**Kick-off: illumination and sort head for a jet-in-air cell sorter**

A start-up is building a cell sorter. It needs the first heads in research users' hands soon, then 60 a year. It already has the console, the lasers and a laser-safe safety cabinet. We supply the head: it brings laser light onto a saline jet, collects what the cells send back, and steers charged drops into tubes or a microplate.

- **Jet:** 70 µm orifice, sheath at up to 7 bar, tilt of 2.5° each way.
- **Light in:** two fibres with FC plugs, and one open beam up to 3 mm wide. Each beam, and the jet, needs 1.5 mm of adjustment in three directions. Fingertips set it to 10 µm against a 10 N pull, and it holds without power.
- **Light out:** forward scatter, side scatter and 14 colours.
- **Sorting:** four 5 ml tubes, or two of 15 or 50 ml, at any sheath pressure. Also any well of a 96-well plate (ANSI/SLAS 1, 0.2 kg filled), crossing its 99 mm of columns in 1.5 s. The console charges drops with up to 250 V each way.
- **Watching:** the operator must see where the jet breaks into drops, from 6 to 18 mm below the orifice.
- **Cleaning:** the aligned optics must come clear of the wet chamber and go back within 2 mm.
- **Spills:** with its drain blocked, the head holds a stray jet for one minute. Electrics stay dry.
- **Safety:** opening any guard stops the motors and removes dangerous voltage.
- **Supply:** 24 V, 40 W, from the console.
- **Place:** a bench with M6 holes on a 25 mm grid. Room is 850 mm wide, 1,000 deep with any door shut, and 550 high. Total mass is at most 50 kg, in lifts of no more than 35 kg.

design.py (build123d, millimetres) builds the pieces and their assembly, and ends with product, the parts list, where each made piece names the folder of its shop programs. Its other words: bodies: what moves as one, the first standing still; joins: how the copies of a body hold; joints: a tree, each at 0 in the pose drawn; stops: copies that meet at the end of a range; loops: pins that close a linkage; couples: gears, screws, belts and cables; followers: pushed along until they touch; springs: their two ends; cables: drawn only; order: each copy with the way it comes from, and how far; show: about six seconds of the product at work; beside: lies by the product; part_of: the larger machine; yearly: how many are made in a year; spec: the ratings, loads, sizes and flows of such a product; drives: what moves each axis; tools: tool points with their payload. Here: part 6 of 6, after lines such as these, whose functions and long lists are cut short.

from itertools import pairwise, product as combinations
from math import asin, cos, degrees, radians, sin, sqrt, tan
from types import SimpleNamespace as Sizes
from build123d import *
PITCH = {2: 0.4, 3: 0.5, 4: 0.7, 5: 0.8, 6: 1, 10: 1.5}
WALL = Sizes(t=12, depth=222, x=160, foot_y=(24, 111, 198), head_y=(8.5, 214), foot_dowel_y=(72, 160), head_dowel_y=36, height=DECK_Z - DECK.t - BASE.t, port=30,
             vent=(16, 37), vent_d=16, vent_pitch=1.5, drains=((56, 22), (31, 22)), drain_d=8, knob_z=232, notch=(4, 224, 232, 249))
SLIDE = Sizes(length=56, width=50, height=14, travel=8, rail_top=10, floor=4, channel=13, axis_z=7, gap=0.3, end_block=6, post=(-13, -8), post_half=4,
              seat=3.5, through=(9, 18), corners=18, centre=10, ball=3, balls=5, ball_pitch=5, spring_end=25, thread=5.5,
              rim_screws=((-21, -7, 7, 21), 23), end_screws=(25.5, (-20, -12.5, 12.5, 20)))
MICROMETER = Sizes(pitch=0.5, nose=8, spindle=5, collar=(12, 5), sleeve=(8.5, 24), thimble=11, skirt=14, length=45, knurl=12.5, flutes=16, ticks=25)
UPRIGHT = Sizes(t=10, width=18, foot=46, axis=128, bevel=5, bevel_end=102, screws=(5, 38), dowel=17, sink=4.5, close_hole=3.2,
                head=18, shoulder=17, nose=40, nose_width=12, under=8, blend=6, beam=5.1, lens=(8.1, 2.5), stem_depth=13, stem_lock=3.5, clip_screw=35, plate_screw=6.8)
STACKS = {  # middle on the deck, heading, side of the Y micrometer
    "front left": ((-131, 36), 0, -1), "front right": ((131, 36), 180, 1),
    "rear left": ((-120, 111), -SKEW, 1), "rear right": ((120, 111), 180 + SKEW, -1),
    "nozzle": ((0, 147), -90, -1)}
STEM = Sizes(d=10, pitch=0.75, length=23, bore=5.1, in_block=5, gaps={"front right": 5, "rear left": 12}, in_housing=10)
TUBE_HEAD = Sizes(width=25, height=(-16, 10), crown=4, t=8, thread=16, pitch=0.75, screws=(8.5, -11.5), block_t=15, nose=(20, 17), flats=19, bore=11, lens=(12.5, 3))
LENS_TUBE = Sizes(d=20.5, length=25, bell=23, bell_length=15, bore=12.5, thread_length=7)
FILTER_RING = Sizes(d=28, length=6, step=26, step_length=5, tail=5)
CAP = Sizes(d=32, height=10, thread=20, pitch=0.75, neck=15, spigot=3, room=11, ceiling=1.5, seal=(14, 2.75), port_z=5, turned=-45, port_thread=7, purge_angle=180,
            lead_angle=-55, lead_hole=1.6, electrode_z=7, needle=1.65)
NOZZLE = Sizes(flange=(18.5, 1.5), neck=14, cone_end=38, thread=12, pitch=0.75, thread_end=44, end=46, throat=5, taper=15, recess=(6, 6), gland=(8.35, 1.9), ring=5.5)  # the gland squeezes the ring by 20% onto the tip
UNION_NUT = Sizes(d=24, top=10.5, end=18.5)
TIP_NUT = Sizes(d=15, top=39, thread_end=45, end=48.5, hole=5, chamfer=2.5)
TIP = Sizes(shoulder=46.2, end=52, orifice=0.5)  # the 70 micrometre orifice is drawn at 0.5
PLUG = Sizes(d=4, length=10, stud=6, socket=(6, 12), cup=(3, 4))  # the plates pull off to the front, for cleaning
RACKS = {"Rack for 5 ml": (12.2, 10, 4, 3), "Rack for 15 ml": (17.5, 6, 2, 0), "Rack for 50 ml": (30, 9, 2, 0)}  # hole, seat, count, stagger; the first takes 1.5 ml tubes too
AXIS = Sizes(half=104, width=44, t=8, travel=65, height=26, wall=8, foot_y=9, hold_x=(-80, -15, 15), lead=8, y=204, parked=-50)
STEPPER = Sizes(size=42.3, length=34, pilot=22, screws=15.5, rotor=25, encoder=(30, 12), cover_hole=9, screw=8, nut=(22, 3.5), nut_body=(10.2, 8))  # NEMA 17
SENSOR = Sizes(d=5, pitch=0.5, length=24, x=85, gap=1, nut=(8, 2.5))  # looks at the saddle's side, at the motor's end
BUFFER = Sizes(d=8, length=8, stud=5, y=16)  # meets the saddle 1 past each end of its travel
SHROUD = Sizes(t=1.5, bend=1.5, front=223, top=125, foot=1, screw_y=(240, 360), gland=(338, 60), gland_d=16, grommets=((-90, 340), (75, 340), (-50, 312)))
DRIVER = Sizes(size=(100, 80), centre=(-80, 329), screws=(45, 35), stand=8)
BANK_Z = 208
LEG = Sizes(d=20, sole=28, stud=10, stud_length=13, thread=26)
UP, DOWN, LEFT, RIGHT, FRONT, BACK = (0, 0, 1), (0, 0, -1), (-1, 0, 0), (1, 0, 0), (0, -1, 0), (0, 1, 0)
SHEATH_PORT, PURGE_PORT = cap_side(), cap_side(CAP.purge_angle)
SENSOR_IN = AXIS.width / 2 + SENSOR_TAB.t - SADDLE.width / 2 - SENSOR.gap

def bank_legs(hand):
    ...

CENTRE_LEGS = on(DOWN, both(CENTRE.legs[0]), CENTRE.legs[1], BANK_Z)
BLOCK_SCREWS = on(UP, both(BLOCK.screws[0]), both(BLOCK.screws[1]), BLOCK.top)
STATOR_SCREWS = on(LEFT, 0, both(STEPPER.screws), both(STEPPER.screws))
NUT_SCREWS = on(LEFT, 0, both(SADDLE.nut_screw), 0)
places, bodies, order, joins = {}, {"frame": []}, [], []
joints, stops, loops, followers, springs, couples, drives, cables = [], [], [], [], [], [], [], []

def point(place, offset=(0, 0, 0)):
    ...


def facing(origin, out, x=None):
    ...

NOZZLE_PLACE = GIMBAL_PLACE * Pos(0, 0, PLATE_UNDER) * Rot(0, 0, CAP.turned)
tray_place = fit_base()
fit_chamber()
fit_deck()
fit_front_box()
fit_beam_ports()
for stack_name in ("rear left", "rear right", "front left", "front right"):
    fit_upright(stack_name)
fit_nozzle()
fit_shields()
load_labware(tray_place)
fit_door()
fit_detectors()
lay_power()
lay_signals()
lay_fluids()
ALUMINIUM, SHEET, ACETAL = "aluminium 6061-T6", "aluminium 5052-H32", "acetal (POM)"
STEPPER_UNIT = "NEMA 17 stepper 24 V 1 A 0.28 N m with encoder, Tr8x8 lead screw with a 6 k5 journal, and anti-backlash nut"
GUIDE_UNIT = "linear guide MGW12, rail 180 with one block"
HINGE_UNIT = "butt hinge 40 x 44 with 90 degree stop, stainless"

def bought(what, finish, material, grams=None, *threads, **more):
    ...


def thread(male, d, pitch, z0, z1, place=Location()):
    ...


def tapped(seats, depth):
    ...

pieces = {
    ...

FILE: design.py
    "Post knob": bought("nylon thumb screw M3 x 5", "white plastic", "PA6", 0.6, thread(True, 3, PITCH[3], 0, -5)),
    "Box grommet": bought("grommet for a 12.5 hole", "black rubber", "rubber EPDM", 0.6),
    "Shroud grommet": bought("grommet for a 22 hole", "black rubber", "rubber EPDM", 1),
    "Wall grommet": bought("grommet for a 14 hole in a 12 wall", "black rubber", "rubber EPDM", 1),
    "Screen grommet": bought("grommet for a 9 hole in a 3 wall", "black rubber", "rubber EPDM", 0.3),
    "Door seal": bought("self-adhesive lip seal 8 x 6, with a slanted lip 0.8 thick, 60 Shore A", "black rubber", "rubber EPDM", 6),
    "Suction spigot": bought("hose spigot M16 x 1.5 for 16 mm hose", "white plastic", "PP", 4, thread(True, WALL.vent_d, WALL.vent_pitch, 0, 2 - WALL.t)),
    "Buffer": bought("polyurethane buffer 8 x 8 with M3 stud", "black plastic", "PU 90 Shore A", 0.8, thread(True, 3, PITCH[3], 0, -BUFFER.stud)),
    "Lead clamp": bought("cable clamp for a 5 and a 3 mm lead, M3", "black plastic", "PA6", 1.2),
    "Plate plug": bought("4 mm lamella plug with M3 stud", "stainless steel", "brass C360", 1.3, thread(True, 3, PITCH[3], 0, -PLUG.stud)),
    "Plate socket": bought("4 mm press-in socket, 6 x 12, knurled, with a solder cup at its end", "stainless steel", "brass C360", 1.9),
    "P-clip": bought("P-clip for 10 mm cable, M4", "black plastic", "PA6", 1.5),
    "Cable gland": bought("cable gland M16 x 1.5 for 9 mm cable", "black plastic", "PA6", 7, thread(True, SHROUD.gland_d, 1.5, 0, -8)),
    "Gland nut": bought("lock nut M16 x 1.5", "black plastic", "PA6", 1, thread(False, SHROUD.gland_d, 1.5, 0, 4)),
    "Drain fitting": bought("valved bulkhead hose coupling M8 x 1 for 5 mm hose, shut when uncoupled", "white plastic", "PP", 2, thread(True, WALL.drain_d, 1, 0, -WALL.t)),
    "Hinge fixed leaf": bought(HINGE_UNIT, "stainless steel", "stainless steel 304", 20),
    "Hinge moving leaf": bought(HINGE_UNIT, "stainless steel", "stainless steel 304", 16),
    "Door pull": bought("snap-in flush pull 90 x 35", "#2a2c31 plastic", "ABS", 12),
    "Door magnet": {"bought": "MAGNET 10x3"},
    "Catch magnet": {"bought": "MAGNET 6x3"},
    "Shield magnet": {"bought": "MAGNET 6x3"},
    "Shield switch": bought("magnetic safety switch 23 x 14 x 6, 24 V 0.5 A", "black plastic", "PBT-GF30", 4),
    "Door switch": bought("magnetic safety switch, 24 V 0.5 A", "black plastic", "PBT-GF30", 20),
    "Guide rail": bought(GUIDE_UNIT, "stainless steel", "stainless steel 420", 265),
    "Guide block": bought(GUIDE_UNIT, "stainless steel", "stainless steel 420", 70, *tapped(BLOCK_SCREWS, 4)),
    "Stepper stator": bought(STEPPER_UNIT, "#2b2b2b paint", "electrical steel M400-50A", 200, *tapped(STATOR_SCREWS, 5)),
    "Stepper rotor": bought(STEPPER_UNIT, "stainless steel", "stainless steel 303", 150),
    "Lead nut": bought(STEPPER_UNIT, "brass", "phosphor bronze", 12, *tapped(NUT_SCREWS, STEPPER.nut[1])),
    "Bearing outer ring": {"bought": "BEARING 686"},
    "Bearing inner ring": {"bought": "BEARING 686"},
    "Home sensor": bought("inductive sensor M5 x 0.5, 1.5 mm on all metals, 24 V, NPN", "stainless steel", "stainless steel 303", 4, thread(True, SENSOR.d, SENSOR.pitch, SENSOR.length - SENSOR_IN, -SENSOR_IN)),
    "Sensor nut": bought("lock nut M5 x 0.5", "stainless steel", "stainless steel 303", 0.7, thread(False, SENSOR.d, SENSOR.pitch, 0, SENSOR.nut[1])),
    "Deflection supply": bought("high-voltage module 24 V 3 W, 0 to plus and minus 5 kV, with set input, monitor output and bleed resistors", "black plastic", "PBT-GF30", 90),
    "Scatter probe": bought("amplified photodiode 15 V 0.2 W with current output, in a 28 mm can, with bayonet plug", "black plastic", ALUMINIUM, 60),
    "Nozzle plug": bought("keyed three-pole plug, 2.5 pitch", "white plastic", "PA6", 0.3),
    "Console plug": bought("keyed circular plug, 26 poles, with screw ring", "black plastic", "PA6", 20),
    "Signal plug": bought("keyed circular plug, 55 poles, with screw ring", "black plastic", "PA6", 34),
    "Cable tie": bought("cable tie 2.5 wide", "black plastic", "PA6", 0.2),
    "Line fitting": bought("fingertight nut 10-32 for 1/16 inch line", "#cdb48a plastic", "PEEK", 1),
    "Sample nut": bought("stainless nut 6-40 and ferrule for 1/16 inch line", "stainless steel", "stainless steel 316", 1),
    "Standoff": bought("hexagon spacer M3 x 8, male and female", "brass", "brass C360", 1.5, thread(True, 3, PITCH[3], 0, -5), thread(False, 3, PITCH[3], DRIVER.stand, DRIVER.stand - 6)),
    "Microplate": bought("96-well microplate, ANSI/SLAS 1", "clear", "PS", 45, prop=True),
}
planned_threads = {  # where two made pieces screw together
    "Fibre stem": [thread(True, STEM.d, STEM.pitch, 0, STEM.length)],
    "Fibre block": [thread(False, STEM.d, STEM.pitch, 0, STEM.in_block)],
    **{name: [thread(False, STEM.d, STEM.pitch, 0, UPRIGHT.stem_depth, facing((0, 0, UPRIGHT.axis), RIGHT))] for name in ("Fibre upright", "Housing upright")},
    "Tube upright": [thread(False, TUBE_HEAD.thread, TUBE_HEAD.pitch, 0, TUBE_HEAD.t, facing((0, 0, UPRIGHT.axis), RIGHT))],
    "Lens tube": [thread(True, TUBE_HEAD.thread, TUBE_HEAD.pitch, 0, -LENS_TUBE.thread_length), thread(False, TUBE_HEAD.thread, TUBE_HEAD.pitch, 0, -FILTER_RING.tail - 3, Pos(0, 0, LENS_TUBE.length + LENS_TUBE.bell_length))],
    "Filter ring": [thread(True, TUBE_HEAD.thread, TUBE_HEAD.pitch, 0, -FILTER_RING.tail)],
    "Nozzle cap": [thread(True, CAP.thread, CAP.pitch, -CAP.height, -CAP.neck)],
    "Union nut": [thread(False, CAP.thread, CAP.pitch, -UNION_NUT.top, -CAP.neck)],
    "Nozzle body": [thread(True, NOZZLE.thread, NOZZLE.pitch, -NOZZLE.cone_end, -NOZZLE.thread_end)],
    "Tip nut": [thread(False, NOZZLE.thread, NOZZLE.pitch, -TIP_NUT.top, -TIP_NUT.thread_end)],
    "Leg": [thread(True, LEG.stud, PITCH[LEG.stud], BANK_Z, BANK_Z + LEG.stud_length)],
    **{name: [thread(False, LEG.stud, PITCH[LEG.stud], 0, -LEG.stud_length - 2, seat) for seat in seats] for name, seats in (("Centre block", CENTRE_LEGS), ("Right bank", bank_legs(1)), ("Left bank", bank_legs(-1)))},
}
for piece_name, its_threads in planned_threads.items():
    pieces[piece_name]["threads"] = its_threads

TURN = 360 / MICROMETER.pitch  # degrees of a thimble for one millimetre
ALIGNING = {f"{stack} {axis} screw": mm for stack in STACKS for axis, mm in zip("XYZ", (5, -5, -8) if stack == "nozzle" else (-5, 5, 6))}
product = {
    "name": "Cell sorter head",
    "yearly": 60,
    "pieces": pieces,
    "bodies": bodies,
    "joins": joins,
    "joints": joints,
    "stops": stops,
    "loops": loops,
    "followers": followers,
    "springs": springs,
    "couples": couples,
    "drives": drives,
    "tools": [{"on": "Tray arm-1", "at": point(tray_place), "payload_kg": 0.2}],
    # Supply, all from the console through the umbilical and its gland:
    #   24 V 3 A: driver board, 3 A fuse; stop button, door switch, hatch switch and both shield switches in series hold relay K1, which feeds both motor drivers through an inrush resistor; the console reads that rail back
    #   24 V 0.13 A: from K1 through relay K2, which pulls only with all guards shut and the console's HV_ON, to the deflection supply
    #   24 V 0.02 A: stream lamp, plug "stream lamp"
    #   5 V 1 A: converter on the driver board, for driver logic, encoders, the three cameras and the strobe
    #   15 V 1 A: converter on the driver board, through a transistor that the console's DETECTORS_ON switches, to the preamplifier, and from there along each signal lead to its detector
    #   0 to plus and minus 5 kV, 0.2 mA: deflection supply, set and watched by the console; two red leads are soldered into the plates' sockets; its return is bonded to the base plate
    # X and Y motors (1 A) with their encoders: A4988 modules at 16 microsteps of 2.5 micrometres, plugs "X motor" and "Y motor"
    # Home sensors, at the motors' ends, so that Y homes away from the tubes: plugs "X home" and "Y home"
    # Stop button and ready lamp: loom to plug "front box"; guards: plugs "door", "hatch", "left shield" and "right shield", and on to the console's laser shutters
    # Cameras and strobe: plugs "drop camera" (with its focus line), "pinhole camera", "stream camera" and "strobe"
    # Detectors: the signal loom takes 24 outputs to the console, and brings a gain line of 0 to 4 V for each channel
    # Piezo (50 V) and drop charge (to 250 V each way): the nozzle's own plug, to the console
    "cables": cables,
    "order": order,
    "show": [
        {"move": {**{screw: mm * TURN for screw, mm in ALIGNING.items()}, "nozzle tilt screw": 1500, "nozzle lean screw": -1500, "camera knob": 30}, "seconds": 1.1},
        {"move": {**dict.fromkeys(ALIGNING, 0), "nozzle tilt screw": 0, "nozzle lean screw": 0, "focus screw": 1440, "camera knob": -50}, "seconds": 1.1},
        {"move": {"arm Y": -121.5}, "seconds": 1.3},  # the last row of wells comes under the jet
        {"move": {"arm X": 99}, "seconds": 1},
        {"move": {"arm X": 50, "arm Y": -2 * AXIS.travel}, "seconds": 0.5},
        {"move": {"door": 80}, "seconds": 1},
    ],
    "beside": [f"{rack}-1" for rack in RACKS],
    "part_of": "cell sorter",
    "spec": {
        "grams": 45000,
        "volts": 24,
        "watts": 40,
        "mates": [["Leg-1", "M10"], ["Motor plate-1", "NEMA 17"]],
        "work": [{"drive": "nozzle X screw", "by": "finger", "out": "nozzle X", "travel": 2 * SLIDE.travel, "newtons": 10}],
        "flows": [{"of": "water", "bar": 7, "in": point(NOZZLE_PLACE * SHEATH_PORT[0], (0, 0, 15)), "out": outlet}
                  for outlet in (point(NOZZLE_PLACE, (0, 0, 0.5 - TIP.end)), point(NOZZLE_PLACE * PURGE_PORT[0], (0, 0, 15)))],  # the console's valve opens the purge line to drive out air
    },
}
